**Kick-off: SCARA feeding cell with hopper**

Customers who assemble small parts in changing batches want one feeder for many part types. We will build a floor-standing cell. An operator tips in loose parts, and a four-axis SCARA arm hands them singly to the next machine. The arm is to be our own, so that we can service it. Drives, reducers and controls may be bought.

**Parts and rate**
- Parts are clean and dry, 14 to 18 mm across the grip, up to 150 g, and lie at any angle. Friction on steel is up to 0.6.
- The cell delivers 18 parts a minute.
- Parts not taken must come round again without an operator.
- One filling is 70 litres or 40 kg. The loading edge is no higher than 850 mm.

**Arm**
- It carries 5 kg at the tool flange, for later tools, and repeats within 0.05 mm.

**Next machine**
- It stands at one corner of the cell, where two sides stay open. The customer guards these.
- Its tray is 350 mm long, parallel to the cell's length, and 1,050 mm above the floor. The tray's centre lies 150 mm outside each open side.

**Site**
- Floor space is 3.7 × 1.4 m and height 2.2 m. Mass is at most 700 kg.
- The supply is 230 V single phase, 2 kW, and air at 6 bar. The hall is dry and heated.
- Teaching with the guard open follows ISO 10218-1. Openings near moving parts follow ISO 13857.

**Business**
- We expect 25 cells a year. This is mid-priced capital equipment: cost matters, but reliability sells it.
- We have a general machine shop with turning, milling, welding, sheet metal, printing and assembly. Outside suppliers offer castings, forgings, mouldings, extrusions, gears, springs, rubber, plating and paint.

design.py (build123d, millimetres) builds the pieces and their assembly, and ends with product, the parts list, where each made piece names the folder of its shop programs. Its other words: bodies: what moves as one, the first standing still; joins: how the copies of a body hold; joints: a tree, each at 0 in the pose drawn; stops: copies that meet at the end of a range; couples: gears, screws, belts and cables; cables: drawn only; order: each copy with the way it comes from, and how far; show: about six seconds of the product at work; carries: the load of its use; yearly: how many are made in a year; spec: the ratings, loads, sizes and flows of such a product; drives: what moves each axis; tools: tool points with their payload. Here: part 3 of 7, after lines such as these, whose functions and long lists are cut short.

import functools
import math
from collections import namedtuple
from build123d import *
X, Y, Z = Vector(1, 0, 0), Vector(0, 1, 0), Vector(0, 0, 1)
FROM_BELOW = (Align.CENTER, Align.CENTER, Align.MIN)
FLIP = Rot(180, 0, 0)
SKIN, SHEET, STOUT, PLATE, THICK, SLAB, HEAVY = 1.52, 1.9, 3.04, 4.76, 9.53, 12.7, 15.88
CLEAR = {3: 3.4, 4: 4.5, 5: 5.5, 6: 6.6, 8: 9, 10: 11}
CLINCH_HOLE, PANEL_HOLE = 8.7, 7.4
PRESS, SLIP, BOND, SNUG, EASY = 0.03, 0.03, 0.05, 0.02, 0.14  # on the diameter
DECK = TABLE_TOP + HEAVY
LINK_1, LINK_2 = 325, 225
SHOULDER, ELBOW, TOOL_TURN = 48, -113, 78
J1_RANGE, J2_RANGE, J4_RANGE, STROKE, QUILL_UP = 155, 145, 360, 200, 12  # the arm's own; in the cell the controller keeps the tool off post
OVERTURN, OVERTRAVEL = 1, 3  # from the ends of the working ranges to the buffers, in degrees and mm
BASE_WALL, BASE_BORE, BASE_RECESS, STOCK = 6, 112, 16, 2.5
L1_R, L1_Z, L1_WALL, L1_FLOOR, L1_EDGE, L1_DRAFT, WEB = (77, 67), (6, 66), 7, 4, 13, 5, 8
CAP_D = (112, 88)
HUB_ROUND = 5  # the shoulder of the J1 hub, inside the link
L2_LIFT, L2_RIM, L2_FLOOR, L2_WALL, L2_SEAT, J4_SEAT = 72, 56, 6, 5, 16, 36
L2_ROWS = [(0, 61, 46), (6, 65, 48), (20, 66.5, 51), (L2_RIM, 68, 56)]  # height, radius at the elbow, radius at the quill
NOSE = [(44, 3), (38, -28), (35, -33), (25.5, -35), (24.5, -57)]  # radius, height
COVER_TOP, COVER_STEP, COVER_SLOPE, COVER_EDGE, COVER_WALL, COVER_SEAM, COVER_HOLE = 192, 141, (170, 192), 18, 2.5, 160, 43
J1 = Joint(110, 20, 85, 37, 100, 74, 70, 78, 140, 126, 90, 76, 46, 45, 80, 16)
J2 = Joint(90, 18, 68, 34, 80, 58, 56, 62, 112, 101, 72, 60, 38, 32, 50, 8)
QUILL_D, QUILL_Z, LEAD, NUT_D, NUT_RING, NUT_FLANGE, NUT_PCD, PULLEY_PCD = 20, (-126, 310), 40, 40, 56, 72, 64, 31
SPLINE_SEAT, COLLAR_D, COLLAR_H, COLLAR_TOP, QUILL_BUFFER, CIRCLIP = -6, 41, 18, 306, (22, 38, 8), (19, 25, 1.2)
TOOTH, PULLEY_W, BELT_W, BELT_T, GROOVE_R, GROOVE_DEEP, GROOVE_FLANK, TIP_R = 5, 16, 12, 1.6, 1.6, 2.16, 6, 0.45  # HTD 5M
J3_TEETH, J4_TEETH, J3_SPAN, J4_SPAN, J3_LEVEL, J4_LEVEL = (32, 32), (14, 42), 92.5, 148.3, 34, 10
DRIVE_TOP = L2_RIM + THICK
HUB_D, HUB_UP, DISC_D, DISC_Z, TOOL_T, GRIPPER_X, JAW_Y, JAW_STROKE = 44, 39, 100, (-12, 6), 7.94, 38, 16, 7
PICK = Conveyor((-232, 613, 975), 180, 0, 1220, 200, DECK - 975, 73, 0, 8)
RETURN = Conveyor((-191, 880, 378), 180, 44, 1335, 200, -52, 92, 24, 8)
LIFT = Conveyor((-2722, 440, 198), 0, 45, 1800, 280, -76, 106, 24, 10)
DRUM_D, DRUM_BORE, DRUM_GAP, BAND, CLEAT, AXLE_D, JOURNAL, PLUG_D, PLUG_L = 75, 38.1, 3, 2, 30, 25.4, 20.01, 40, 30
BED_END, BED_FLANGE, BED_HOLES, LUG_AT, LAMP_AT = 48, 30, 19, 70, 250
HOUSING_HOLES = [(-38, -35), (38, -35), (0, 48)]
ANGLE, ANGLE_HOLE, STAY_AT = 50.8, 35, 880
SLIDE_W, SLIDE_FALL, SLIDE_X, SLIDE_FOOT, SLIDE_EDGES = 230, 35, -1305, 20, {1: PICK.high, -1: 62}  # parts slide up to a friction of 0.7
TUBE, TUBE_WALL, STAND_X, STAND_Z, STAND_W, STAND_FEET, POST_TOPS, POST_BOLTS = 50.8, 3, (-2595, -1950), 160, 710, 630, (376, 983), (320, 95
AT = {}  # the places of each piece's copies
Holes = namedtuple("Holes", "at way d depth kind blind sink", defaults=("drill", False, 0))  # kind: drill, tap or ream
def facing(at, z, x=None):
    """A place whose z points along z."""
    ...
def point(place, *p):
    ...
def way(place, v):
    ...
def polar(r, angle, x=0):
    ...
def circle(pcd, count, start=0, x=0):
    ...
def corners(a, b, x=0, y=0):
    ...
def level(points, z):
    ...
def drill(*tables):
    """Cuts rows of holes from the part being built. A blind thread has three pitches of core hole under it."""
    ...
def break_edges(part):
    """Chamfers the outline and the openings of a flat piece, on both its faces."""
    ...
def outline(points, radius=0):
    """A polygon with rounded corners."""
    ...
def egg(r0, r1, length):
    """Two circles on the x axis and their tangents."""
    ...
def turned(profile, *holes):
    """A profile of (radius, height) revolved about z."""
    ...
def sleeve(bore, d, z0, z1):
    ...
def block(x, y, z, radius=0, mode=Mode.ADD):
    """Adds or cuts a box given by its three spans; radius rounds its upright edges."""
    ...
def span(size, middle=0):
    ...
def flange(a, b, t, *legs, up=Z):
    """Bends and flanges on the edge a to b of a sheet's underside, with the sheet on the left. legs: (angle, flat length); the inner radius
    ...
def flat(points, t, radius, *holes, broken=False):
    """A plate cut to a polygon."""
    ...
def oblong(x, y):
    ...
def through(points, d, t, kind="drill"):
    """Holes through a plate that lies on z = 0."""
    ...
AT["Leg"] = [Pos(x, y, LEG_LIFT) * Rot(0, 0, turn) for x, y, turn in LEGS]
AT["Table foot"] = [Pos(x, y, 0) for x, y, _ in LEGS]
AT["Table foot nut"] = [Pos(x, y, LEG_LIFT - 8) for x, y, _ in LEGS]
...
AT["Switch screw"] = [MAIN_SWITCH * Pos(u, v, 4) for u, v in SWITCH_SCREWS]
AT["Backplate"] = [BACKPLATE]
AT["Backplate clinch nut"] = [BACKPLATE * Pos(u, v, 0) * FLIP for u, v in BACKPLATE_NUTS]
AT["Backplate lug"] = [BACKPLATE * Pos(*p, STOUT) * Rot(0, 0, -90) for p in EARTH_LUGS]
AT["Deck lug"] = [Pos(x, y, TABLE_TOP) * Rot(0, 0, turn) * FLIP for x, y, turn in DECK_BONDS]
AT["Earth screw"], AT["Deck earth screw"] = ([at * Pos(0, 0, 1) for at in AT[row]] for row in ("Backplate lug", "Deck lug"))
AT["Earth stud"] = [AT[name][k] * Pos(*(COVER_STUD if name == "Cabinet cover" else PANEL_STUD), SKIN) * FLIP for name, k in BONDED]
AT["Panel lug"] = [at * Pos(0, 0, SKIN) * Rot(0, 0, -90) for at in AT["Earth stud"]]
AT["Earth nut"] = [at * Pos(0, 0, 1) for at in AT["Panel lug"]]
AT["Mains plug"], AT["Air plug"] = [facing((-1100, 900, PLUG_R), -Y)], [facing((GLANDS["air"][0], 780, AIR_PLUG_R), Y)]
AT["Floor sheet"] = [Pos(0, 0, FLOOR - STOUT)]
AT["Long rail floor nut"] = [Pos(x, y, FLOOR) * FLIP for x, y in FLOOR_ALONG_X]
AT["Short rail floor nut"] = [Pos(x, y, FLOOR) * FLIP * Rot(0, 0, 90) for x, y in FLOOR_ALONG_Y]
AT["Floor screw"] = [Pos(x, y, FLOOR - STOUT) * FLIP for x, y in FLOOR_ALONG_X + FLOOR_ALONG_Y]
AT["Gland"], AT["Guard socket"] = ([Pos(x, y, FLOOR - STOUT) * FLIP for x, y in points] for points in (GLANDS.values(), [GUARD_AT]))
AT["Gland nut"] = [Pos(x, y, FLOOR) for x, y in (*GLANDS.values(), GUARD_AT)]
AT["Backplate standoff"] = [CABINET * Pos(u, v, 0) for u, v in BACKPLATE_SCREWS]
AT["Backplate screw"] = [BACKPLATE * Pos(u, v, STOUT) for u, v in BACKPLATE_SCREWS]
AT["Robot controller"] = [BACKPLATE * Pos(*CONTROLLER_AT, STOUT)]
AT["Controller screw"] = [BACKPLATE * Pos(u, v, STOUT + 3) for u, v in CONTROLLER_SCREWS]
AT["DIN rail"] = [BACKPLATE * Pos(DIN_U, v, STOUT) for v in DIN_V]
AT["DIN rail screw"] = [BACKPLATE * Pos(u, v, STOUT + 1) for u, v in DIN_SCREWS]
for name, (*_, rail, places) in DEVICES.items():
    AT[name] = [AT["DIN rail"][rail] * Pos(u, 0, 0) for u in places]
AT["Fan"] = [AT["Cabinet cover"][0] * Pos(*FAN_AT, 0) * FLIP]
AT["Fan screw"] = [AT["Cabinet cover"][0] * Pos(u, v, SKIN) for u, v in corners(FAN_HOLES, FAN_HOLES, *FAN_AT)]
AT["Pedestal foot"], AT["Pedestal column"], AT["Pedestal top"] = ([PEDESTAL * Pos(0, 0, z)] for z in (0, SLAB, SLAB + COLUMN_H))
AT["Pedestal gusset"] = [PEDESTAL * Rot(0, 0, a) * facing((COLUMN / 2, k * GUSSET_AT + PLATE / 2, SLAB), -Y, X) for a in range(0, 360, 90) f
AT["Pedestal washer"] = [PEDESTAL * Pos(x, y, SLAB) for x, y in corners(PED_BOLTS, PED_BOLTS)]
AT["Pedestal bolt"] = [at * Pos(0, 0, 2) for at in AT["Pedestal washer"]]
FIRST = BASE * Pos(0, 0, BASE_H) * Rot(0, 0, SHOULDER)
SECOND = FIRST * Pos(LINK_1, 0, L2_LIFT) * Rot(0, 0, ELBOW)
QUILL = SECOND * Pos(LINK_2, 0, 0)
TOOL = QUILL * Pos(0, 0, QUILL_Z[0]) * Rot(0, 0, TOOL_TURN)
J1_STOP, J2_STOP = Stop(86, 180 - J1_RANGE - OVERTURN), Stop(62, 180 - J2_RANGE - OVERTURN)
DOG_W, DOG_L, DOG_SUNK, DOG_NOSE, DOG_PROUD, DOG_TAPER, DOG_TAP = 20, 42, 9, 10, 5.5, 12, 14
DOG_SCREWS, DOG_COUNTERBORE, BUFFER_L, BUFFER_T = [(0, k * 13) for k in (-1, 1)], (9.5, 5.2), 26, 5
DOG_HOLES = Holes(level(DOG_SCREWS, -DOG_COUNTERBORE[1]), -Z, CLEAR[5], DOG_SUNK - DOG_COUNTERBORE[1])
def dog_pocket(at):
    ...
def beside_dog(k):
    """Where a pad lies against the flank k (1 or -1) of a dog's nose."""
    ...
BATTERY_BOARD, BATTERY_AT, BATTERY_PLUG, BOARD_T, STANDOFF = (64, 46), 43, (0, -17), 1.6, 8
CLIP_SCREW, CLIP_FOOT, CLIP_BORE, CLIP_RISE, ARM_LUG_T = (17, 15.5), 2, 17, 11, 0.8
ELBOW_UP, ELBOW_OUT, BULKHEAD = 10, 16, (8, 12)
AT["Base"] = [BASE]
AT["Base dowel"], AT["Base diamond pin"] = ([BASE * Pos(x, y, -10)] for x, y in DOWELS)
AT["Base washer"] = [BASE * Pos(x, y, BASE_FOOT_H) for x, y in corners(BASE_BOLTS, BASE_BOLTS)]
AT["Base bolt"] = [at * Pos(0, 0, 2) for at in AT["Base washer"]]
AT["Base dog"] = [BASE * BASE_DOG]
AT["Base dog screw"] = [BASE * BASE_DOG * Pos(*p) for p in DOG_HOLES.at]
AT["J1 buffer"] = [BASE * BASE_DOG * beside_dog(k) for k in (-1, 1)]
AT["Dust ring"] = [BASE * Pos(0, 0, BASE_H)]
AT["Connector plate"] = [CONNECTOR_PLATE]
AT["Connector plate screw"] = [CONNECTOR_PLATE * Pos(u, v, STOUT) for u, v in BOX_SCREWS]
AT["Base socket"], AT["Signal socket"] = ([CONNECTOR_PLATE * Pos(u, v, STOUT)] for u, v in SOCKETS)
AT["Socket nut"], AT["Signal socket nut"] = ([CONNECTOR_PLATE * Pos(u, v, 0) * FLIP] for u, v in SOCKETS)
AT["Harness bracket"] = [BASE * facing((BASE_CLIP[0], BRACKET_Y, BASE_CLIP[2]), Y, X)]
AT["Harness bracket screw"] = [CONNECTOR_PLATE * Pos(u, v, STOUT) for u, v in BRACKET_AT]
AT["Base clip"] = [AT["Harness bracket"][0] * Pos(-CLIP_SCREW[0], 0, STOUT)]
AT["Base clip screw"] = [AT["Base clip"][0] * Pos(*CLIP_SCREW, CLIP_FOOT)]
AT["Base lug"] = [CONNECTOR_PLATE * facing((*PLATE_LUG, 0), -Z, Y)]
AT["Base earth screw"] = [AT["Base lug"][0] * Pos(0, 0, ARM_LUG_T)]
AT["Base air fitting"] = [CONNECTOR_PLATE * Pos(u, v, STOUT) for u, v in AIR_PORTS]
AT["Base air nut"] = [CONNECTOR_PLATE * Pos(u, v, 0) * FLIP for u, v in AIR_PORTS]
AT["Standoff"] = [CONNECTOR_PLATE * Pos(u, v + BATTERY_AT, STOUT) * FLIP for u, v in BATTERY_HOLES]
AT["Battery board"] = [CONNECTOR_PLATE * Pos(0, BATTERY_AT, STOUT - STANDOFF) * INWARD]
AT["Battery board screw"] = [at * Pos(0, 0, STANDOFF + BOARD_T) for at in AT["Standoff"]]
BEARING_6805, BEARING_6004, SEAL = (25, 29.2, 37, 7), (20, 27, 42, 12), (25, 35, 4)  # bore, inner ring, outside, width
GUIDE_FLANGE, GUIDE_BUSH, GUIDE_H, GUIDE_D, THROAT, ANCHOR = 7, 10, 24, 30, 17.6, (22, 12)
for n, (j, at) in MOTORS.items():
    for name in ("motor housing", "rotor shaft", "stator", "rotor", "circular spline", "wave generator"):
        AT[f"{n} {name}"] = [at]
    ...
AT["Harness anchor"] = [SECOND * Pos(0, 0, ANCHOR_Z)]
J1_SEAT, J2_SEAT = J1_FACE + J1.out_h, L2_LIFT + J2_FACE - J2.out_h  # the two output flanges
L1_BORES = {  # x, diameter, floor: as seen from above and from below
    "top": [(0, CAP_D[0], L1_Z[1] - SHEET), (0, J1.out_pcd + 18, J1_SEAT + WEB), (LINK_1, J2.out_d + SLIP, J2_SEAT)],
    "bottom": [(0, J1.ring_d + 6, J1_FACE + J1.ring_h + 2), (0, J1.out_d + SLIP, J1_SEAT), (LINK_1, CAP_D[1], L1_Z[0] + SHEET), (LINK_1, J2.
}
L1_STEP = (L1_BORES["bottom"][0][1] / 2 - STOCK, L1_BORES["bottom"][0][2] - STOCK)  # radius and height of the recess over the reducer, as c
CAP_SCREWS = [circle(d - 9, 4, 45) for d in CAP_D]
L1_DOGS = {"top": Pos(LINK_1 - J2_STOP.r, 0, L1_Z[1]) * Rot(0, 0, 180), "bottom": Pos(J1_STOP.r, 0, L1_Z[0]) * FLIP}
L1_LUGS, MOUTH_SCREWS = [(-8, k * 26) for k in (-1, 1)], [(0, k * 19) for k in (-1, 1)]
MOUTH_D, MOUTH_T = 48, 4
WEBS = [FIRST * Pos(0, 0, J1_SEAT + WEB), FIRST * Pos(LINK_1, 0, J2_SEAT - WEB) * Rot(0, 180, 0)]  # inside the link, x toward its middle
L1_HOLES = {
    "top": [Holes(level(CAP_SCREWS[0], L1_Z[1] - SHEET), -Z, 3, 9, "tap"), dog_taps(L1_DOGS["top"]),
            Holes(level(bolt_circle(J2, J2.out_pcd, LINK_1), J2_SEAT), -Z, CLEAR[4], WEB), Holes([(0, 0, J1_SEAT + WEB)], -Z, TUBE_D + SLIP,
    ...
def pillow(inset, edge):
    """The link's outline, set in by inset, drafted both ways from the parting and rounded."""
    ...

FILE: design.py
@functools.cache
def first_link_body():
    """The outside as cast, with the cored seats and stock on both faces."""
    r1, r2, z0, z1 = J1.out_d / 2 - STOCK, J2.out_d / 2 - STOCK, L1_Z[0] - STOCK, L1_Z[1] + STOCK
    r0, step = L1_STEP
    with BuildPart() as part:
        add(pillow(0, L1_EDGE + STOCK))
        add(turned([(0, z0), (r0 + 0.5, z0), (r0, step), (r1, step), (r1 - 1, J1_SEAT - STOCK), (0, J1_SEAT - STOCK)]), mode=Mode.SUBTRACT)
        add(Pos(LINK_1, 0) * turned([(0, z1), (r2, z1), (r2 - 1, J2_SEAT + STOCK), (0, J2_SEAT + STOCK)]), mode=Mode.SUBTRACT)
    return part.part


def j1_hub():
    """The stepped hub that stands in the link over J1; with its shoulder rounded, the step is hardly heavier than the wall that feeds it."""
    top = J1_SEAT + WEB + 1.5
    with BuildPart() as part:
        with BuildSketch(Plane.XZ) as sketch:
            add(outline([(0, 0), (63, 0), (62.5, 19), (50, 19.5), (49, top), (0, top)]))
            fillet(sketch.vertices().sort_by(Axis.X)[-2], HUB_ROUND)
        revolve(axis=Axis.Z)
    return part.part


@functools.cache
def first_link_room():
    """The core: the cable way from the opening over J1 to the opening under J2, with its two prints."""
    low = J2_SEAT - WEB
    with BuildPart() as part:
        add(pillow(L1_WALL, L1_EDGE - L1_FLOOR))
        add(j1_hub(), mode=Mode.SUBTRACT)
        add(Pos(LINK_1, 0) * turned([(0, 70), (43, 70), (41, low), (33, low - 1.5), (0, low - 1.5)]), mode=Mode.SUBTRACT)
        add(sleeve(20, CAP_D[0] + 4, L1_Z[1] - SHEET - 9, 70), mode=Mode.SUBTRACT)
        add(Pos(LINK_1, 0) * sleeve(20, CAP_D[1] + 4, 0, L1_Z[0] + SHEET + 7), mode=Mode.SUBTRACT)
        for at in L1_DOGS.values():
            extrude(at * Pos(0, 0, 2) * outline(oblong((-DOG_W - 14, DOG_W / 2 + 7), span(DOG_L + 15)), 14), DOG_SUNK + DOG_TAP + 2, dir=way(at, -Z), taper=3, mode=Mode.SUBTRACT)
        r1, r2 = L1_BORES["top"][1][1] / 2 - STOCK, L1_BORES["bottom"][3][1] / 2 - STOCK
        add(turned([(0, 45), (r1, 45), (r1, L1_Z[1] + 4), (r1 - 2, L1_Z[1] + 28), (0, L1_Z[1] + 28)]))
        add(Pos(LINK_1, 0) * turned([(0, 30), (r2, 30), (r2, L1_Z[0] - 4), (r2 - 2, L1_Z[0] - 28), (0, L1_Z[0] - 28)]))
    return part.part


def make_first_link():
    with BuildPart() as part:
        add(first_link_body())
        add(first_link_room(), mode=Mode.SUBTRACT)
        block((-100, LINK_1 + 100), span(200), L1_Z, mode=Mode.INTERSECT)
        drill(*(Holes([(x, 0, L1_Z[1])], -Z, d, L1_Z[1] - z) for x, d, z in L1_BORES["top"]), *L1_HOLES["top"])
        drill(*(Holes([(x, 0, L1_Z[0])], Z, d, z - L1_Z[0]) for x, d, z in L1_BORES["bottom"]), *L1_HOLES["bottom"])
        for at in L1_DOGS.values():
            extrude(dog_pocket(at), DOG_SUNK, dir=way(at, -Z), mode=Mode.SUBTRACT)
    return part.part


def link_cap(k):
    with BuildPart() as part:
        Cylinder(CAP_D[k] / 2 - 0.4, SHEET, align=FROM_BELOW)
        drill(through(CAP_SCREWS[k], CLEAR[3], SHEET))
    return part.part


def make_shoulder_cap(): return link_cap(0)
def make_elbow_cap(): return link_cap(1)


MOUTH_PROFILE = [(THROAT / 2 + 4.2, MOUTH_T), (THROAT / 2 + 1.2, MOUTH_T - 1.3), (THROAT / 2, 1), (THROAT / 2, 0)]
MOUTH_HOLES = through(MOUTH_SCREWS, CLEAR[3], MOUTH_T)


def make_tube_mouth():
    """Keeps the harness off the J2 tube's edge, and lets it roll there as it twists."""
    return turned([*MOUTH_PROFILE, (MOUTH_D / 2, 0), (MOUTH_D / 2, MOUTH_T)], MOUTH_HOLES)


AT["First link"] = [FIRST]
AT["Shoulder cap"], AT["Elbow cap"] = [FIRST * Pos(0, 0, L1_Z[1] - SHEET)], [FIRST * Pos(LINK_1, 0, L1_Z[0] + SHEET) * FLIP]
AT["Link cap screw"] = [AT[name][0] * Pos(x, y, SHEET) for name, points in zip(("Shoulder cap", "Elbow cap"), CAP_SCREWS) for x, y in points]
AT["Link dog"] = [FIRST * at for at in L1_DOGS.values()]
AT["Link dog screw"] = [at * Pos(*p) for at in AT["Link dog"] for p in DOG_HOLES.at]
AT["Link clip"], AT["Link clip screw"] = [WEBS[0]], [WEBS[0] * Pos(*CLIP_SCREW, CLIP_FOOT)]
AT["Tube mouth"], AT["Tube mouth screw"] = [WEBS[1]], [WEBS[1] * Pos(*p) for p in MOUTH_HOLES.at]
AT["First link lug"] = [WEBS[0] * Pos(x, y, 0) for x, y in L1_LUGS]
AT["First link earth screw"] = [at * Pos(0, 0, ARM_LUG_T) for at in AT["First link lug"]]

# ---------------------------------------------------------------- second link

J3_X, J4_X, PLATE_BACK = LINK_2 - J3_SPAN, LINK_2 - J4_SPAN, 100
DRIVE_SCREWS = [(x, k * y) for x, y in ((108, 51), (172, 48), polar(46, 50, LINK_2)) for k in (-1, 1)]
DRIVE_DOWELS = [(136, k * 50) for k in (-1, 1)]
J3_SLOTS, J4_SLOTS = corners(36, 80), corners(22, 74)
L2_BORES = [(0, J2.flange + 2, L2_SEAT), (0, J2.ring_d + SLIP, 0), (LINK_2, NUT_FLANGE + 2, SPLINE_SEAT), (LINK_2, NUT_RING + SLIP, SPLINE_SEAT - 21), (LINK_2, NUT_D + 2, NOSE[-1][1])]
L2_VENTS = through([(x, k * 24) for x in (116, 164) for k in (-1, 1)], CLEAR[6], L2_FLOOR)  # they also take the fixture's screws
J4_POCKET = oblong(span(46, J4_X), span(98))
L2_HOLES = [Holes(level(circle(NUT_PCD, 6, 30, LINK_2), SPLINE_SEAT), -Z, 4, 8, "tap", True),
            Holes(level(DRIVE_SCREWS, L2_RIM), -Z, 4, 9, "tap", True), Holes(level(DRIVE_DOWELS, L2_RIM), -Z, 4 - SNUG, 8, "ream", True),
            Holes([(J4_X + x, y, J4_SEAT) for x, y in J4_SLOTS], -Z, 4, 9, "tap", True)]
L2_LUG = (104, -24)
J4_STAND = (38, 16)  # the two walls that the J4 motor's plate stands on, clear of the flanks
FEED_RIB, FEED_RIB_H = [(65, 70), (65, 35), (85, 41), (182, 38), (182, 70)], 17  # a rib in each floor corner ties that wall to the flank, and feeds the flank's bosses as the casting freezes
L2_UNDER_HOLES = [Holes(level(circle(J2.flange_pcd, 6), 0), Z, 5, L2_SEAT, "tap"), Holes([(*L2_LUG, 0)], Z, 4, L2_FLOOR, "tap")]
J2_BUFFERS = [Rot(0, 0, k * J2_STOP.end) * Pos(J2_STOP.r, 0, 0) * beside_dog(-k) for k in (-1, 1)]  # seen from below


def stop_lug(stock=0):
    """Cast on the underside, between J2's two pads."""
    half = [point(J2_BUFFERS[1], k * (DOG_W / 2 + 1.5 * stock), 0, BUFFER_L - stock)[:2] for k in (-1, 1)]
    return outline(half + [(x, -y) for x, y in reversed(half)], stock)


def tray(rows):
    with BuildPart() as part:
        loft([Pos(0, 0, z) * egg(r0, r1, LINK_2) for z, r0, r1 in rows], ruled=True)
    return part.part


@functools.cache
def second_link_body():
    """The outside as cast: a tray with the quill's nose under it, and stock on the rim."""
    _, r0, r1 = L2_ROWS[-1]
    with BuildPart() as part:
        add(tray([*L2_ROWS, (L2_RIM + STOCK, r0 + 0.1, r1 + 0.1)]))
        add(Pos(LINK_2, 0) * turned([(0, NOSE[0][1]), *NOSE, (0, NOSE[-1][1])]))
        extrude(Pos(0, 0, 1) * stop_lug(STOCK), DOG_PROUD + STOCK + 1, dir=-Z, taper=3)
    return part.part

@functools.cache
def second_link_room():
    """The core: the room round the bosses and seats, with prints at the rim, the elbow and the nose."""
    top, (_, r0, r1) = L2_RIM + STOCK, L2_ROWS[-1]
    with BuildPart() as part:
        add(tray([(L2_FLOOR, 58, 41), *((z + 2, a - L2_WALL, b - L2_WALL) for z, a, b in L2_ROWS[1:-1]), (top + 1, r0 - L2_WALL, r1 - L2_WALL)]))
        seat = [(-80, 80), (36, 80), (36, 50), (62, 20)]
        extrude(outline(seat + [(x, -y) for x, y in reversed(seat)], 12), L2_SEAT + STOCK, taper=2, mode=Mode.SUBTRACT)
        for x, y in DRIVE_SCREWS + DRIVE_DOWELS:
            out = math.degrees(math.atan2(y, max(x - LINK_2, 0)))
            extrude(Pos(x, y, 0) * Rot(0, 0, out) * egg(6.5, 6.5, 12), top + 2, taper=1, mode=Mode.SUBTRACT)
        for k in (-1, 1):
            extrude(outline(oblong(span(J4_STAND[0], J4_X), span(J4_STAND[1], k * J4_SLOTS[-1][1])), 6), J4_SEAT + STOCK, taper=2, mode=Mode.SUBTRACT)
            extrude(outline([(x, k * y) for x, y in FEED_RIB], 6), FEED_RIB_H, taper=2, mode=Mode.SUBTRACT)
        r = J2.ring_d / 2 - STOCK
        add(turned([(0, -16), (r - 2, -16), (r, L2_SEAT + 5), (0, L2_SEAT + 5)]))
        add(Pos(LINK_2, 0) * turned([(0, -72), (17, -72), (18.5, -25), (24.5, -24.5), (25.5, -4), (34, -3.5), (35, 8), (0, 8)]))
        add(tray([(top, r0 - 4, r1 - 4), (top + 26, r0 - 6, r1 - 6)]))
    return part.part


def make_second_link():
    with BuildPart() as part:
        add(second_link_body())
        add(second_link_room(), mode=Mode.SUBTRACT)
        block((-100, LINK_2 + 100), span(200), (L2_RIM, 100), mode=Mode.SUBTRACT)
        block(span(2 * DOG_W, J2_STOP.r), span(2 * DOG_W), (-DOG_PROUD - STOCK, 0), mode=Mode.SUBTRACT)
        extrude(stop_lug(), DOG_PROUD, dir=-Z)
        extrude(Pos(0, 0, J4_SEAT) * outline(J4_POCKET, 7.5), L2_RIM, mode=Mode.SUBTRACT)
        drill(*(Holes([(x, 0, L2_RIM if x == 0 else 12)], -Z, d, (L2_RIM if x == 0 else 12) - z) for x, d, z in L2_BORES), *L2_HOLES, *L2_UNDER_HOLES, L2_VENTS)
    return part.part


def side_points(z, inset, *stations):
    """Places on the two straight flanks of the second link's rim, with z outward."""
    _, r0, r1 = L2_ROWS[-1]
    lean = math.acos((r0 - r1) / LINK_2)
    return [facing((x, k * (r0 - x * math.cos(lean)) / math.sin(lean), z), (math.cos(lean), k * math.sin(lean), 0), Z) * Pos(0, 0, -inset) for k in (-1, 1) for x in stations]


COVER_SCREW_Z, COVER_STATIONS, PLATE_INSET = L2_RIM + THICK / 2, (44, 150, 186, 215), COVER_WALL + 0.1
HORN_END, HORN_W = 37, 10
DRIVE_PLATE_HOLES = [through(DRIVE_SCREWS, CLEAR[4], THICK), through(DRIVE_DOWELS, 4.03, THICK, "ream"), through(circle(NUT_PCD, 6, 30, LINK_2), 4, THICK, "tap"),
                     through([(J3_X + x, y) for x, y in J3_SLOTS], 4, THICK, "tap")]
DRIVE_PLATE_BORES = [((LINK_2, 0), NUT_RING + SLIP, THICK), ((J3_X + 1, 0), 60, THICK), *((p, 8, 4.5) for p in DRIVE_SCREWS)]
DRIVE_PLATE_EDGE = [Holes([tuple(at.position)], Vector(way(at, -Z)), 3, 6.5, "tap", True) for at in side_points(THICK / 2, PLATE_INSET, *COVER_STATIONS)]


def drive_plate_outline():
    """Two horns run back along the rim and take the motor cover's rear screws."""
    r0, r1 = (r - PLATE_INSET for r in L2_ROWS[-1][1:])
    gap = [(x, r0 - HORN_W - x * (r0 - r1) / LINK_2) for x in (0, PLATE_BACK)]
    with BuildSketch() as sketch:
        add(egg(r0, r1, LINK_2))
        add(outline(oblong((HORN_END, 400), span(200))), mode=Mode.INTERSECT)
        add(outline(gap + [(x, -y) for x, y in reversed(gap)], 1.5), mode=Mode.SUBTRACT)
    return sketch.sketch


def make_drive_plate():
    with BuildPart() as part:
        extrude(drive_plate_outline(), THICK)
        drill(*(Holes([(*p, THICK)], -Z, d, depth) for p, d, depth in DRIVE_PLATE_BORES), *DRIVE_PLATE_HOLES, *DRIVE_PLATE_EDGE)
    return part.part


@functools.cache
def hood(inset):
    """The cover's skin, or the room under it: tall over the motors, stepped down round the quill."""
    _, r0, r1 = L2_ROWS[-1]
    top, step, foot = COVER_TOP - inset, COVER_STEP - inset, L2_RIM - inset
    with BuildSketch(Plane.XZ) as side:
        Polygon((-90, foot), (300, foot), (300, step), (COVER_SLOPE[1] - 0.65 * inset, step), (COVER_SLOPE[0] - 0.65 * inset, top), (-90, top), align=None)
        fillet(side.vertices().group_by(Axis.Y)[-1].sort_by(Axis.X)[-1], 26 - inset)
        fillet(side.vertices().filter_by_position(Axis.Y, step - 0.1, step + 0.1).sort_by(Axis.X)[0], 12 + inset)
    with BuildPart() as part:
        extrude(Pos(0, 0, foot) * egg(r0 - inset, r1 - inset, LINK_2), top - foot + 1)
        extrude(side.sketch, 100, both=True, mode=Mode.INTERSECT)
        crown = [e for e in part.edges() if e.bounding_box().min.Z > step - 0.1 and not (e.geom_type == GeomType.LINE and abs((e % 0).Y) > 0.99)]
        fillet(crown, COVER_EDGE - inset)
    return part.part


ARM_BOARD, ARM_BOARD_X, ARM_BOARD_Z = (60, 52), 6, COVER_TOP - COVER_WALL - 7
ARM_BOARD_HOLES = corners(ARM_BOARD[0] - 9, ARM_BOARD[1] - 9)
ARM_PLUGS = {"signal": (-8, 0), "J2 encoder": (-23, 0), "J3 encoder": (9, -21), "J4 encoder": (9, -13), "release": (24, -8), "user": (9, 21)}
MOTOR_PLUG_X, MOTOR_PLUG_H, MOTOR_PLUG_HOLES = -35, 12, [(0, k * 23) for k in (-1, 1)]
USER_PORT, USER_SCREWS, HOSE_PORTS, RELEASE_AT = (58, -35), 34, [(x, k * 37) for k in (-1, 1) for x in (98, 116)], (52, 32)
INSERT_SEATS = Holes([(x0 + x, y, ARM_BOARD_Z) for x0, points in ((ARM_BOARD_X, ARM_BOARD_HOLES), (MOTOR_PLUG_X, MOTOR_PLUG_HOLES)) for x, y in points], Z, 4, 7)


def cover(x0, x1):
    with BuildPart() as part:
        add(hood(0))
        add(hood(COVER_WALL), mode=Mode.SUBTRACT)
        block((x0, x1), span(200), (0, 300), mode=Mode.INTERSECT)
        drill(*(Holes([tuple(at.position)], Vector(way(at, -Z)), CLEAR[3], 3) for at in side_points(COVER_SCREW_Z, -0.1, *COVER_STATIONS)))
    return part.part


def make_motor_cover():
    """Parted from the nose cover to suit the printer."""
    with BuildPart() as part:
        add(cover(-100, COVER_SEAM - 0.15))
        with Locations(*INSERT_SEATS.at):
            Cylinder(4.2, 8, align=FROM_BELOW)
        block(span(26, USER_PORT[0]), span(11, USER_PORT[1]), (COVER_TOP - 4, COVER_TOP + 1), 2, mode=Mode.SUBTRACT)
        drill(Holes([(USER_PORT[0] + k * USER_SCREWS / 2, USER_PORT[1], COVER_TOP) for k in (-1, 1)], -Z, CLEAR[3], 4), Holes([(*RELEASE_AT, COVER_TOP)], -Z, 12.3, 4),
              Holes(level(HOSE_PORTS, COVER_TOP), -Z, BULKHEAD[0] + 0.4, 4), INSERT_SEATS)
    return part.part


def make_nose_cover():
    with BuildPart() as part:
        add(cover(COVER_SEAM + 0.15, 400))
        drill(Holes([(LINK_2, 0, COVER_STEP + 10)], -Z, COVER_HOLE, 20))
    return part.part


def make_arm_board():
    return flat(oblong(span(ARM_BOARD[0]), span(ARM_BOARD[1])), BOARD_T, 0, through(ARM_BOARD_HOLES, 3.2, BOARD_T))


def make_motor_plug():
    """Keyed block that parts the arm's power cable into the three motors' leads."""
    with BuildPart() as part:
        block(span(10), span(54), (0, BOARD_T), 2)
        block(span(16), span(36), (0, MOTOR_PLUG_H), 1)
        drill(through(MOTOR_PLUG_HOLES, CLEAR[3], BOARD_T))
    return part.part


USER_THREADS = Holes([(k * USER_SCREWS / 2, 0, 0) for k in (-1, 1)], Z, 3, 7)


def make_user_connector():
    """Six of its ways are wired: 24 V, 0 V and four inputs"""
    with BuildPart() as part:
        block(span(USER_SCREWS + 10), span(20), (0, 11), 3)
        block(span(25), span(10), (-8, 0), 2)
        block(span(24), span(9), (6, 11), 2, mode=Mode.SUBTRACT)
        drill(USER_THREADS)
    return part.part


def make_release_button():
    return turned([(0, -16), (6, -16), (6, 0), (8, 0), (8, 2), (5, 3), (5, 5), (0, 5)])


AT["Second link"] = AT["Motor cover"] = AT["Nose cover"] = [SECOND]
AT["J2 buffer"] = [SECOND * FLIP * at for at in J2_BUFFERS]
AT["Second link lug"] = [SECOND * Pos(*L2_LUG, L2_FLOOR) * Rot(0, 0, 180)]
AT["Second link earth screw"] = [AT["Second link lug"][0] * Pos(0, 0, ARM_LUG_T)]
AT["Drive plate"] = [SECOND * Pos(0, 0, L2_RIM)]
AT["Drive plate dowel"], AT["Drive plate diamond pin"] = ([SECOND * Pos(x, y, L2_RIM - 6)] for x, y in DRIVE_DOWELS)
AT["Drive plate screw"] = [SECOND * Pos(x, y, DRIVE_TOP - 4.5) for x, y in DRIVE_SCREWS]
AT["Cover screw"] = [SECOND * at for at in side_points(COVER_SCREW_Z, 0, *COVER_STATIONS)]
AT["Arm board"] = [SECOND * Pos(ARM_BOARD_X, 0, ARM_BOARD_Z) * FLIP]
AT["Arm board screw"] = [AT["Arm board"][0] * Pos(x, y, BOARD_T) for x, y in ARM_BOARD_HOLES]
AT["Insert"] = [SECOND * Pos(*p) * FLIP for p in INSERT_SEATS.at]
AT["Motor plug"] = [SECOND * Pos(MOTOR_PLUG_X, 0, ARM_BOARD_Z) * FLIP]
AT["Motor plug screw"] = [AT["Motor plug"][0] * Pos(x, y, BOARD_T) for x, y in MOTOR_PLUG_HOLES]
AT["User connector"] = [SECOND * Pos(*USER_PORT, COVER_TOP)]
AT["User connector screw"] = [AT["User connector"][0] * Pos(x, y, -COVER_WALL) * FLIP for x, y, _ in USER_THREADS.at]
AT["Release button"] = [SECOND * Pos(*RELEASE_AT, COVER_TOP)]
AT["Release button nut"] = [SECOND * Pos(*RELEASE_AT, COVER_TOP - COVER_WALL) * FLIP]
AT["Cover elbow"] = [SECOND * Pos(x, y, COVER_TOP) * Rot(0, 0, math.copysign(90, y)) for x, y in HOSE_PORTS]
AT["Cover air nut"] = [SECOND * Pos(x, y, COVER_TOP - COVER_WALL) * FLIP for x, y in HOSE_PORTS]

# ---------------------------------------------------------------- quill drives


def pulley_r(teeth):
    return teeth * TOOTH / math.pi / 2 - 0.57


def pulley_section(teeth):
    """HTD 5M grooves: a round floor, flanks that open outward, and rounded tips."""
    r = pulley_r(teeth)
    floor = r - GROOVE_DEEP + GROOVE_R
    foot = polar(GROOVE_R, 90 + GROOVE_FLANK, floor)
    mouth = tuple(a + b for a, b in zip(foot, polar(GROOVE_DEEP, GROOVE_FLANK)))
    with BuildSketch() as groove:
        with BuildLine():
            ThreePointArc(foot, (floor - GROOVE_R, 0), (foot[0], -foot[1]))
            Polyline(foot, mouth, (mouth[0], -mouth[1]), (foot[0], -foot[1]))
        make_face()
    with BuildSketch() as section:
        Circle(r)
        with PolarLocations(0, teeth, 180 / teeth):
            add(groove.sketch, mode=Mode.SUBTRACT)
        fillet([v for v in section.vertices() if math.hypot(v.X, v.Y) > r - 0.01 and (abs(v.Y) > 0.01 or v.X < 0)], TIP_R)
    return section.sketch


PULLEY_BORE = [(NUT_D / 2 + 0.4, 0), (NUT_D / 2 + SLIP / 2, 0.4), (NUT_D / 2 + SLIP / 2, 2), (QUILL_D / 2 + 0.5, 2), (QUILL_D / 2 + 0.5, PULLEY_W)]  # the recess lies on the nut's end
PULLEY_HOLES = [Holes(level(circle(PULLEY_PCD, 4, 45), PULLEY_W), -Z, CLEAR[4], PULLEY_W - 2), Holes(level(circle(PULLEY_PCD, 4, 45), PULLEY_W), -Z, 7.5, 5)]


def nut_pulley(teeth):
    with BuildPart() as part:
        extrude(pulley_section(teeth), PULLEY_W)
        add(turned([(0, 0), *PULLEY_BORE, (0, PULLEY_W)]), mode=Mode.SUBTRACT)
        drill(*PULLEY_HOLES)
    return part.part


def make_screw_nut_pulley(): return nut_pulley(J3_TEETH[1])
def make_spline_nut_pulley(): return nut_pulley(J4_TEETH[1])


SERVO_KEYS = {8: 3, 14: 5}  # shaft and its key's width


def hub_thread(hub, bore):
    return Holes([(hub / 2, 0, PULLEY_W + 4.5)], -X, 4, (hub - bore) / 2 + 1)


def make_motor_pulley(teeth, bore, hub):
    """Flanged 5M pulley with a hub, a keyway and a set screw."""
    r, key = pulley_r(teeth), SERVO_KEYS[bore]
    with BuildPart() as part:
        extrude(pulley_section(teeth), PULLEY_W)
        add([sleeve(bore, 2 * r + 5, z, z + 1) for z in (0, PULLEY_W - 1)] + [sleeve(bore, hub, PULLEY_W, PULLEY_W + 9)])
        drill(through([(0, 0)], bore, PULLEY_W), hub_thread(hub, bore))
        block((-bore / 2 - key / 2 + 0.1, 0), span(key + 0.02), (0, PULLEY_W + 9), mode=Mode.SUBTRACT)
    return part.part


def make_toothed_belt(teeth, length):
    """The belt's back, without its teeth"""
    r0, r1 = map(pulley_r, teeth)
    with BuildPart() as part:
        extrude(egg(r0 + BELT_T, r1 + BELT_T, length), BELT_W)
        extrude(egg(r0, r1, length), BELT_W, mode=Mode.SUBTRACT)
    return part.part


J3_SERVO, J4_SERVO = (60, 115, 50, 70, 14, 30), (42, 140, 26, 34, 8, 26)  # square, length, pilot, screw circle, shaft, shaft length
J3_TAPS = through(circle(J3_SERVO[3], 4, 45), 4, PLATE, "tap")
J4_PLATE_HOLES = through(circle(J4_SERVO[3], 4, 45), CLEAR[4], PLATE)
J4_THREADS = Holes(level(circle(J4_SERVO[3], 4, 45), 0), Z, 4, 9)
J3_HUB, J4_HUB, J3_FLANGE = 28, 19, 6


def make_servo(servo):
    """Stands on its flange at z = 0: stator, brake and encoder, and on J4 the gearhead."""
    size, length, pilot, pcd, shaft, _ = servo
    cut = size * 0.32
    with BuildPart() as part:
        block(span(size), span(size), (0, J3_FLANGE if servo is J3_SERVO else 38), 3)
        extrude(outline([(i * a, k * b) for i, k, order in ((1, 1, 1), (-1, 1, -1), (-1, -1, 1), (1, -1, -1)) for a, b in ((size / 2, size / 2 - cut), (size / 2 - cut, size / 2))[::order]], 2), length - 20)
        Cylinder(size / 2 - 2, length, align=FROM_BELOW)
        block(span(18), (0, size / 2 + 9), (length - 42, length - 24), 2)
        add(sleeve(shaft + 0.1, pilot, -3, 0))
        drill(Holes([(0, 0, 0)], Z, shaft + 0.1, 40), J4_THREADS if servo is J4_SERVO else through(circle(pcd, 4, 45), CLEAR[4], J3_FLANGE))
    return part.part


def make_servo_shaft(servo):
    """With its key, and a flat for the pulley's set screw."""
    shaft, length = servo[4:]
    key = SERVO_KEYS[shaft]
    with BuildPart() as part:
        add(turned([(0, -length), (shaft / 2, -length), (shaft / 2, 39.9), (0, 39.9)]))
        block((-shaft / 2 - 0.4 * key + 0.1, 0), span(key), (2 - length, 20 - length))
        block((shaft / 2 - 0.5, shaft), span(shaft), (-length, -5), mode=Mode.SUBTRACT)
    return part.part


def motor_plate(size, pilot, slots, holes):
    """Its slots let the motor be drawn back to tension the belt."""
    with BuildPart() as part:
        with BuildSketch():
            RectangleRounded(*size, 7)
            Circle(pilot / 2 + 0.15, mode=Mode.SUBTRACT)
            with Locations(*slots):
                SlotCenterToCenter(4, PLATE, mode=Mode.SUBTRACT)
        extrude(amount=PLATE)
        drill(holes)
    return part.part


def make_j3_motor_plate(): return motor_plate((62, 94), J3_SERVO[2], J3_SLOTS, J3_TAPS)
def make_j4_motor_plate(): return motor_plate((42, 92), J4_SERVO[2], J4_SLOTS, J4_PLATE_HOLES)


def make_nut_housing(below, above):
    """The flanged outer ring of a rotary nut's angular contact bearing."""
    r = NUT_D / 2 + 0.05
    return turned([(r, -below), (NUT_RING / 2 - 0.5, -below), (NUT_RING / 2, 0.5 - below), (NUT_RING / 2, 0), (NUT_FLANGE / 2, 0), (NUT_FLANGE / 2, 6), (NUT_RING / 2 - 1, 6),
                   (NUT_RING / 2 - 1, above), (r, above)], through(circle(NUT_PCD, 6, 30), CLEAR[4], 6))


NUT_THREADS = Holes(level(circle(PULLEY_PCD, 4, 45), 0), -Z, 4, 10)


def make_rotary_nut(length):
    """Its pulley's end is at z = 0; balls and their returns are left out"""
    return turned([(QUILL_D / 2 + 0.03, -length), (NUT_D / 2, -length), (NUT_D / 2, 0), (QUILL_D / 2 + 0.03, 0)], NUT_THREADS)


def make_quill():
    """Hollow ball screw spline shaft: two helical tracks that outrun the stroke, two straight ones from the lower end, and a DIN 471 groove."""
    z0, z1, r = QUILL_Z[0] + 56, QUILL_Z[1] - 20, QUILL_D / 2
    with BuildSketch() as tracked:
        Circle(r)
        with PolarLocations(r + 2.2, 2):
            Circle(3.2, mode=Mode.SUBTRACT)
    turns = int((z1 - z0) / LEAD)
    turn = Solid.extrude_linear_with_rotation(tracked.face(), (0, 0, 0), (0, 0, LEAD), 360)
    with BuildPart() as part:
        add([Pos(0, 0, z0 + k * LEAD) * turn for k in range(turns)])
        add([Solid.make_cylinder(r, b - a, Plane.XY.offset(a)) for a, b in ((QUILL_Z[0], z0), (z0 + turns * LEAD, QUILL_Z[1]))])
        drill(Holes([(0, 0, QUILL_Z[0])], Z, 14, QUILL_Z[1] - QUILL_Z[0]), Holes([(0, k * (r + 0.8), QUILL_Z[0]) for k in (-1, 1)], Z, 3, z1 - 5 - QUILL_Z[0]))
        block((r - 0.5, QUILL_D), span(QUILL_D), (QUILL_Z[0] + 8, QUILL_Z[0] + HUB_UP - 4), mode=Mode.SUBTRACT)
        add(sleeve(CIRCLIP[0], CIRCLIP[1], COLLAR_TOP, COLLAR_TOP + CIRCLIP[2] + 0.1), mode=Mode.SUBTRACT)
    return part.part


COLLAR_THREAD = Holes([(14.5, 0.75, COLLAR_H / 2)], Y, 4, 11)


def make_collar():
    """Slit clamp collar, the quill's end stop: the upper one is backed by a circlip, the lower by the tool hub."""
    with BuildPart() as part:
        add(sleeve(QUILL_D, COLLAR_D, 0, COLLAR_H))
        block((0, COLLAR_D), span(1.5), (0, COLLAR_H), mode=Mode.SUBTRACT)
        drill(COLLAR_THREAD, Holes([(14.5, -5, COLLAR_H / 2)], Y, CLEAR[4], 5), Holes([(14.5, -5, COLLAR_H / 2)], -Y, 7.6, 20))
    return part.part


def make_circlip():
    with BuildPart() as part:
        add(sleeve(*CIRCLIP[:2], 0, CIRCLIP[2]))
        block((0, CIRCLIP[1]), span(3), (0, CIRCLIP[2]), mode=Mode.SUBTRACT)
    return part.part


def make_quill_buffer():
    """Hard rubber ring on a nut's outer end, which a collar meets past the stroke."""
    return sleeve(*QUILL_BUFFER[:2], 0, QUILL_BUFFER[2])


J3_ENDS = (QUILL_UP - STROKE - OVERTRAVEL, QUILL_UP + OVERTRAVEL)
COLLAR_Z = (COLLAR_TOP - COLLAR_H, QUILL_Z[0] + HUB_UP)
NUT_ENDS = (COLLAR_Z[0] + J3_ENDS[0] - QUILL_BUFFER[2], COLLAR_Z[1] + COLLAR_H + J3_ENDS[1] + QUILL_BUFFER[2])  # of the screw nut and the spline nut
for n, x, seat, servo, height, hub, slots in (("J3", J3_X, DRIVE_TOP, J3_SERVO, J3_LEVEL, J3_HUB, J3_SLOTS), ("J4", J4_X, J4_SEAT, J4_SERVO, J4_LEVEL, J4_HUB, J4_SLOTS)):
    at = SECOND * Pos(x, 0, 0)
    AT[f"{n} motor plate"] = [at * Pos(0, 0, seat)]
    AT[f"{n} plate screw"] = [at * Pos(u, v, seat + PLATE) for u, v in slots]
    AT[f"{n} servo"] = AT[f"{n} servo shaft"] = [at * Pos(0, 0, seat + PLATE)]
    AT[f"{n} servo screw"] = [at * Pos(u, v, seat + PLATE + J3_FLANGE) if n == "J3" else at * Pos(u, v, seat) * FLIP for u, v in circle(servo[3], 4, 45)]
    AT[f"{n} motor pulley"] = [at * Pos(0, 0, height)]
    AT[f"{n} set screw"] = [at * facing((servo[4] / 2 + 5.5, 0, height + PULLEY_W + 4.5), X)]
    AT[f"{n} belt"] = [at * Pos(0, 0, height + (PULLEY_W - BELT_W) / 2)]
AT["Spline nut housing"], AT["Screw nut housing"] = [QUILL * Pos(0, 0, SPLINE_SEAT)], [QUILL * Pos(0, 0, DRIVE_TOP)]
AT["Spline nut pulley"], AT["Screw nut pulley"] = [QUILL * Pos(0, 0, J4_LEVEL)], [QUILL * Pos(0, 0, J3_LEVEL + PULLEY_W) * FLIP]
for n in ("Spline nut", "Screw nut"):
    AT[n] = [AT[n + " pulley"][0] * Pos(0, 0, 2)]
    AT[n + " screw"] = [AT[n + " housing"][0] * Pos(x, y, 6) for x, y in circle(NUT_PCD, 6, 30)]
    AT[n + " pulley screw"] = [AT[n + " pulley"][0] * Pos(x, y, PULLEY_W - 5) for x, y in circle(PULLEY_PCD, 4, 45)]
AT["Quill"] = [QUILL * Rot(0, 0, TOOL_TURN + 90)]
AT["Upper collar"], AT["Lower collar"] = ([QUILL * Pos(0, 0, z)] for z in COLLAR_Z)
AT["Circlip"] = [QUILL * Pos(0, 0, COLLAR_TOP)]
AT["Quill buffer"] = [QUILL * Pos(0, 0, NUT_ENDS[0]), QUILL * Pos(0, 0, NUT_ENDS[1]) * FLIP]
AT["Collar screw"] = [at * facing((14.5, -5, COLLAR_H / 2), -Y) for at in AT["Upper collar"] + AT["Lower collar"]]

# ---------------------------------------------------------------- tool: two flat-lying grippers under a bar

GRIPPER_L, GRIPPER_W, GRIPPER_H, JAW_L, FINGER_L, FINGER_T, FINGER_DROP = 58, 46, 22, 20, 43, 5, 20
TOOL_Z = DISC_Z[0] - TOOL_T
HUB_SCREWS, HUB_DOWEL, HUB_SPIGOT, TOOL_DOWEL = corners(56, 36), (33, 0), (25, 4), (4, 12)  # spigot and dowel locate the bar, two dowels each gripper
DOWEL_SEAT = (TOOL_DOWEL[0] + 0.1, TOOL_DOWEL[1] - TOOL_T + 1)

HUB_HOLES = [Holes(level(HUB_SCREWS, DISC_Z[1]), -Z, CLEAR[5], DISC_Z[1] - DISC_Z[0]), Holes([(0, HUB_D / 2, z) for z in (15, 28)], -Y, 6, 13, "tap"),
             Holes([(*HUB_DOWEL, DISC_Z[0])], Z, *DOWEL_SEAT, blind=True)]
HUB_PROFILES = ([(DISC_D / 2, DISC_Z[0]), (DISC_D / 2, DISC_Z[1] - 3), (DISC_D / 2 - 3, DISC_Z[1]), (HUB_D / 2 + 3, DISC_Z[1]), (HUB_D / 2, DISC_Z[1] + 3), (HUB_D / 2, HUB_UP - 1), (HUB_D / 2 - 1, HUB_UP)],
                [(QUILL_D / 2 + 0.5, HUB_UP), (QUILL_D / 2 + SLIP / 2, HUB_UP - 0.5), (QUILL_D / 2 + SLIP / 2, 0), (7, 0), (7, DISC_Z[0] - HUB_SPIGOT[1])],
                [(HUB_SPIGOT[0] / 2 - r, DISC_Z[0] - z) for r, z in ((0.5, HUB_SPIGOT[1]), (SLIP, HUB_SPIGOT[1] - 0.5), (SLIP, 0))])
GRIPPER_THREADS = Holes([(x, k * 13, 0) for x, k in ((14, -1), (40, 1))], -Z, 4, 9)
GRIPPER_DOWELS = Holes([(x, -y, 0) for x, y, _ in GRIPPER_THREADS.at], -Z, *DOWEL_SEAT)
GRIPPER_PORTS = Holes([(x, GRIPPER_W / 2, -GRIPPER_H / 2) for x in (10, 26)], -Y, 5, 5)
TOOL_BAR_HOLES = [through(HUB_SCREWS, 5, TOOL_T, "tap"), through([(k * (GRIPPER_X + x), k * y) for k in (-1, 1) for x, y, _ in GRIPPER_THREADS.at], CLEAR[4], TOOL_T),
                  through([HUB_DOWEL, *((k * (GRIPPER_X + x), k * y) for k in (-1, 1) for x, y, _ in GRIPPER_DOWELS.at)], TOOL_DOWEL[0] - SNUG, TOOL_T, "ream"), through([(0, 0)], HUB_SPIGOT[0], TOOL_T, "ream")]
JAW_THREADS = Holes([(x, 0, -16) for x in (6, 14)], Z, 3, 7)
FINGER_HOLES = Holes([(x, 0, 0) for x, _, _ in JAW_THREADS.at], -Z, CLEAR[3], FINGER_T)


def make_tool_hub():
    return turned(sum(HUB_PROFILES, []), *HUB_HOLES)


def tool_bar_outline():
    end = GRIPPER_X + GRIPPER_L + 14
    half = [(38, -25), (end, -18), (end, 18), (38, 25)]
    return outline(half + [(-x, -y) for x, y in half], 6)


def make_tool_bar():
    with BuildPart() as part:
        extrude(tool_bar_outline(), TOOL_T)
        drill(*TOOL_BAR_HOLES)
    return part.part


def make_gripper():
    """Parallel gripper along x, hung from z = 0; each jaw runs in a guide of its own"""
    with BuildPart() as part:
        block((0, GRIPPER_L), span(GRIPPER_W), (-GRIPPER_H, 0), 2)
        for k in (-1, 1):
            block((GRIPPER_L - 12, GRIPPER_L), span(10 + JAW_STROKE, k * (JAW_Y - JAW_STROKE / 2)), (-16.05, -5.95), mode=Mode.SUBTRACT)
        drill(GRIPPER_THREADS, GRIPPER_DOWELS, GRIPPER_PORTS)
    return part.part


def make_jaw():
    with BuildPart() as part:
        block((-11.95, JAW_L), span(10), (-16, -6))
        drill(JAW_THREADS)
    return part.part


def make_finger():
    """A pair closes from 24 to 10 mm, for parts 13 to 19 mm across."""
    with BuildPart() as part:
        extrude(Plane.XZ * outline([(1, 0), (1, -FINGER_T), (FINGER_L - 10, -FINGER_T), (FINGER_L - 10, -FINGER_DROP), (FINGER_L, -FINGER_DROP), (FINGER_L, 0)]), TOOL_T / 2, both=True)
        drill(FINGER_HOLES)
    return part.part


AT["Tool hub"], AT["Tool bar"] = [TOOL], [TOOL * Pos(0, 0, TOOL_Z)]
AT["Hub set screw"] = [TOOL * facing((0, QUILL_D / 2 + 9.5, z), Y) for _, _, z in HUB_HOLES[1].at]
AT["Tool bar screw"] = [TOOL * Pos(x, y, DISC_Z[1]) for x, y in HUB_SCREWS]
AT["Gripper"] = [TOOL * Rot(0, 0, a) * Pos(GRIPPER_X, 0, TOOL_Z) for a in (0, 180)]
AT["Hub dowel"] = [TOOL * Pos(*HUB_DOWEL, TOOL_Z)]
AT["Gripper dowel"] = [at * Pos(x, y, TOOL_T) * FLIP for at in AT["Gripper"] for x, y, _ in GRIPPER_DOWELS.at]
AT["Gripper screw"] = [at * Pos(x, y, TOOL_T) for at in AT["Gripper"] for x, y, _ in GRIPPER_THREADS.at]
AT["Gripper elbow"] = [at * facing(p, Y, Z) for at in AT["Gripper"][::-1] for p in GRIPPER_PORTS.at]
AT["Jaw"] = [at * Pos(GRIPPER_L, k * JAW_Y, 0) for at in AT["Gripper"] for k in (1, -1)]
AT["Finger"] = [at * Pos(0, 0, -16) for at in AT["Jaw"]]
AT["Finger screw"] = [at * Pos(x, 0, -FINGER_T) * FLIP for at in AT["Finger"] for x, _, _ in FINGER_HOLES.at]


# ---------------------------------------------------------------- conveyors

BELT_R, CROWN, EYE_T, EYE_L, LUG, AXLE_TAP = DRUM_D / 2, 0.5, 9, 90, (22, 18), 16
BED_TOP, ROLLER_SEAT = BELT_R, (BEARING_6004[2] - SNUG, BEARING_6004[3])


def frame_of(c):
    return Pos(*c.tail) * Rot(0, 0, c.turn) * Rot(0, -c.slope, 0)


def on_side(c, k, s, n, out=0):
    """A place on the outer face of the side plate k (1 or -1), with z outward and x along the belt."""
    return frame_of(c) * facing((s, k * (c.width / 2 + PLATE + out), n), Y * k, X)


def along_belt(c, x, z):
    """A point of the elevation as (s, n)."""
    s, _, n = point(frame_of(c).inverse(), x, c.tail[1], z)
    return s, n


def drive_side(c):
    """The pick belt's gearmotor hangs upside down on the far side."""
    return -1 if c is PICK else 1


def housing_screws(c):
    return [(c.length + s, n * drive_side(c)) for s, n in HOUSING_HOLES]


def bed_stations(c):
    count = round(c.length / 450) + 1
    return [round(BED_END + 62 + k * (c.length - 2 * BED_END - 124) / (count - 1)) for k in range(count)]


def pick_s(x):
    return PICK.tail[0] - x


BACKLIGHT = (250, 20, 240, 160)  # length, depth, window
BACKLIGHT_WAY = (LAMP_AT + 190, -10)
BACKLIGHT_SCREWS = [(LAMP_AT + k * 95, BED_HOLES) for k in (-1, 1)]
PICK_FEET = {1: (480, 1080), -1: (720, 1000)}
CHUTE_SCREWS, GUIDE_SCREWS = [(-35, n) for n in (17, -30, -72)], [(s, 62) for s in (30, 420, 760, 830, 900)]
SLIDE_S = pick_s(SLIDE_X)
SLIDE_SCREWS = {k: [(s, n - 11) for s in span(160, SLIDE_S)] for k, n in SLIDE_EDGES.items()}
END_STOP = (PICK.length - 28, BELT_R + BAND + 2.5)
END_STOP_SCREWS = [(END_STOP[0] + s, 60) for s in (18, 44)]
ANGLE_Z = DECK + ANGLE_HOLE
RETURN_FOOT_X, BOOT_SCREWS = -635, [(s, RETURN.high - 10) for s in (175, 265)]
HOOD_S = (RETURN.length - 110, RETURN.length + 85)
HOOD_SCREWS = [(s, RETURN.high - 14) for s in (HOOD_S[0] + 25, HOOD_S[1] - 25)]
STAY_X, _, STAY_TOP = point(frame_of(RETURN), STAY_AT, 0, -22)
PAN_SCREWS, GUARD_SCREWS = [(s, LIFT.low + 17) for s in (300, 760, 1220, 1660)], [(s, LIFT.high - 14) for s in (-55, 120)]
HOPPER_SCREWS = [(s, LIFT.high - 16) for s in (260, 680, 1100, 1520)]
STAND_BOLTS = [along_belt(LIFT, x, z) for x, z in zip(STAND_X, POST_BOLTS)]


def side_holes(c, k):
    """A side plate's tapped and its plain holes, in (s, n)."""
    taps, plain = housing_screws(c), [(s, BED_HOLES) for s in bed_stations(c)]
    if c is PICK:
        taps += [(s, ANGLE_Z - c.tail[2]) for s in PICK_FEET[k]] + SLIDE_SCREWS[k] + END_STOP_SCREWS + (CHUTE_SCREWS if k == 1 else GUIDE_SCREWS)
        plain += BACKLIGHT_SCREWS
    elif c is RETURN:
        taps += [along_belt(c, RETURN_FOOT_X, ANGLE_Z), (STAY_AT, -22), *HOOD_SCREWS]
        plain += BOOT_SCREWS
    else:
        taps += GUARD_SCREWS + HOPPER_SCREWS
        plain += PAN_SCREWS
    return through(taps, 6, PLATE, "tap"), through(plain, CLEAR[6], PLATE)


def side_plate(c, points, k=1):
    with BuildPart() as part:
        with BuildSketch():
            add(outline(points, 5))
            SlotCenterToCenter(2 * c.take_up, CLEAR[8], mode=Mode.SUBTRACT)
            with Locations((c.length, 0)):
                Circle(16, mode=Mode.SUBTRACT)
        extrude(amount=PLATE)
        break_edges(part)
        drill(*side_holes(c, k), through(STAND_BOLTS if c is LIFT else [], CLEAR[8] + 1, PLATE), through([BACKLIGHT_WAY] * (k == -1), SIDE_HOLE, PLATE))
    return part.part


def make_pick_near_side():
    c = PICK
    return side_plate(c, [(-47, -88), (115, c.low), (c.length + 58, c.low), (c.length + 58, c.high), (930, c.high), (890, 45), (-47, 45)], 1)


def make_pick_far_side():
    """Its top edge is lowered under the transfer chute."""
    c, (s0, s1) = PICK, span(SLIDE_W + 2, SLIDE_S)
    notch = [(s1 + 4, c.high), (s1, SLIDE_EDGES[-1]), (s0, SLIDE_EDGES[-1]), (s0 - 4, c.high)]
    return side_plate(c, [(-47, -45), (90, -100), (180, c.low), (c.length + 58, c.low), (c.length + 58, c.high), *notch, (-47, c.high)], -1)


def make_return_side():
    c = RETURN
    return side_plate(c, [(-60, c.low), (c.length + 85, c.low), (c.length + 85, c.high), (-20, c.high), (-60, 50)])


def make_elevator_side(): return side_plate(LIFT, oblong((-85, LIFT.length + 85), (LIFT.low, LIFT.high)))


def channel(x, width, t, flanges, down=1):
    """A sheet on z = 0 with both long edges bent up or down; width is over the flanges."""
    y = width / 2 - 2 * t
    with BuildPart() as part:
        extrude(outline(oblong(x, (-y, y))), t)
        for a, b in (((x[0], -y, 0), (x[1], -y, 0)), ((x[1], y, 0), (x[0], y, 0))):
            add(flange(a, b, t, (-90 * down, flanges - 2 * t)))
    return part.part


def cross_holes(points, width, d):
    return Holes([(s, -width / 2, z) for s, z in points], Y, d, width)


def bed(c):
    z = BED_HOLES - BED_TOP + SHEET
    with BuildPart() as part:
        add(channel((BED_END, c.length - BED_END), c.width, SHEET, BED_FLANGE))
        drill(cross_holes([(s, z) for s in bed_stations(c)], c.width, CLINCH_HOLE))
        if c is PICK:
            block(span(BACKLIGHT[2] + 1, LAMP_AT), span(BACKLIGHT[3] + 1), (0, SHEET), 4, mode=Mode.SUBTRACT)
            drill(cross_holes([(s, z) for s, _ in BACKLIGHT_SCREWS], c.width, CLEAR[6]))
    return part.part


def make_pick_bed(): return bed(PICK)
def make_return_bed(): return bed(RETURN)
def make_elevator_bed(): return bed(LIFT)


BACKLIGHT_W = PICK.width - 2 * SHEET
BACKLIGHT_THREADS = [Holes([(s - LAMP_AT, k * BACKLIGHT_W / 2, n - BED_TOP + SHEET) for s, n in BACKLIGHT_SCREWS], Y * -k, 6, 10) for k in (-1, 1)]


def make_backlight():
    """LED panel whose opal window lies flush in the bed."""
    with BuildPart() as part:
        block(span(BACKLIGHT[0]), span(BACKLIGHT_W), (-BACKLIGHT[1] - 4, 0))
        chamfer(part.edges().filter_by(Axis.X).group_by(Axis.Z)[-1], 3)
        block(span(BACKLIGHT[2]), span(BACKLIGHT[3]), (0, SHEET - 0.1), 4)
        drill(*BACKLIGHT_THREADS)
    return part.part


def drum_profiles(width, seat, depth):
    """One half, from the middle; the crown keeps the belt on track, and a seat in each end takes a bearing or a stub."""
    end = width / 2 - DRUM_GAP
    return [(BELT_R, 0), (BELT_R, end / 2), (BELT_R - CROWN, end - 1), (BELT_R - CROWN - 1, end)], [(seat / 2 + 0.5, end), (seat / 2, end - 0.5), (seat / 2, end - depth), (DRUM_BORE / 2, end - depth)]


def drum(*sizes):
    half = sum(drum_profiles(*sizes), [])[1:]
    return turned(half + [(r, -z) for r, z in reversed(half)])


def make_idler_drum(): return drum(PICK.width, *ROLLER_SEAT)
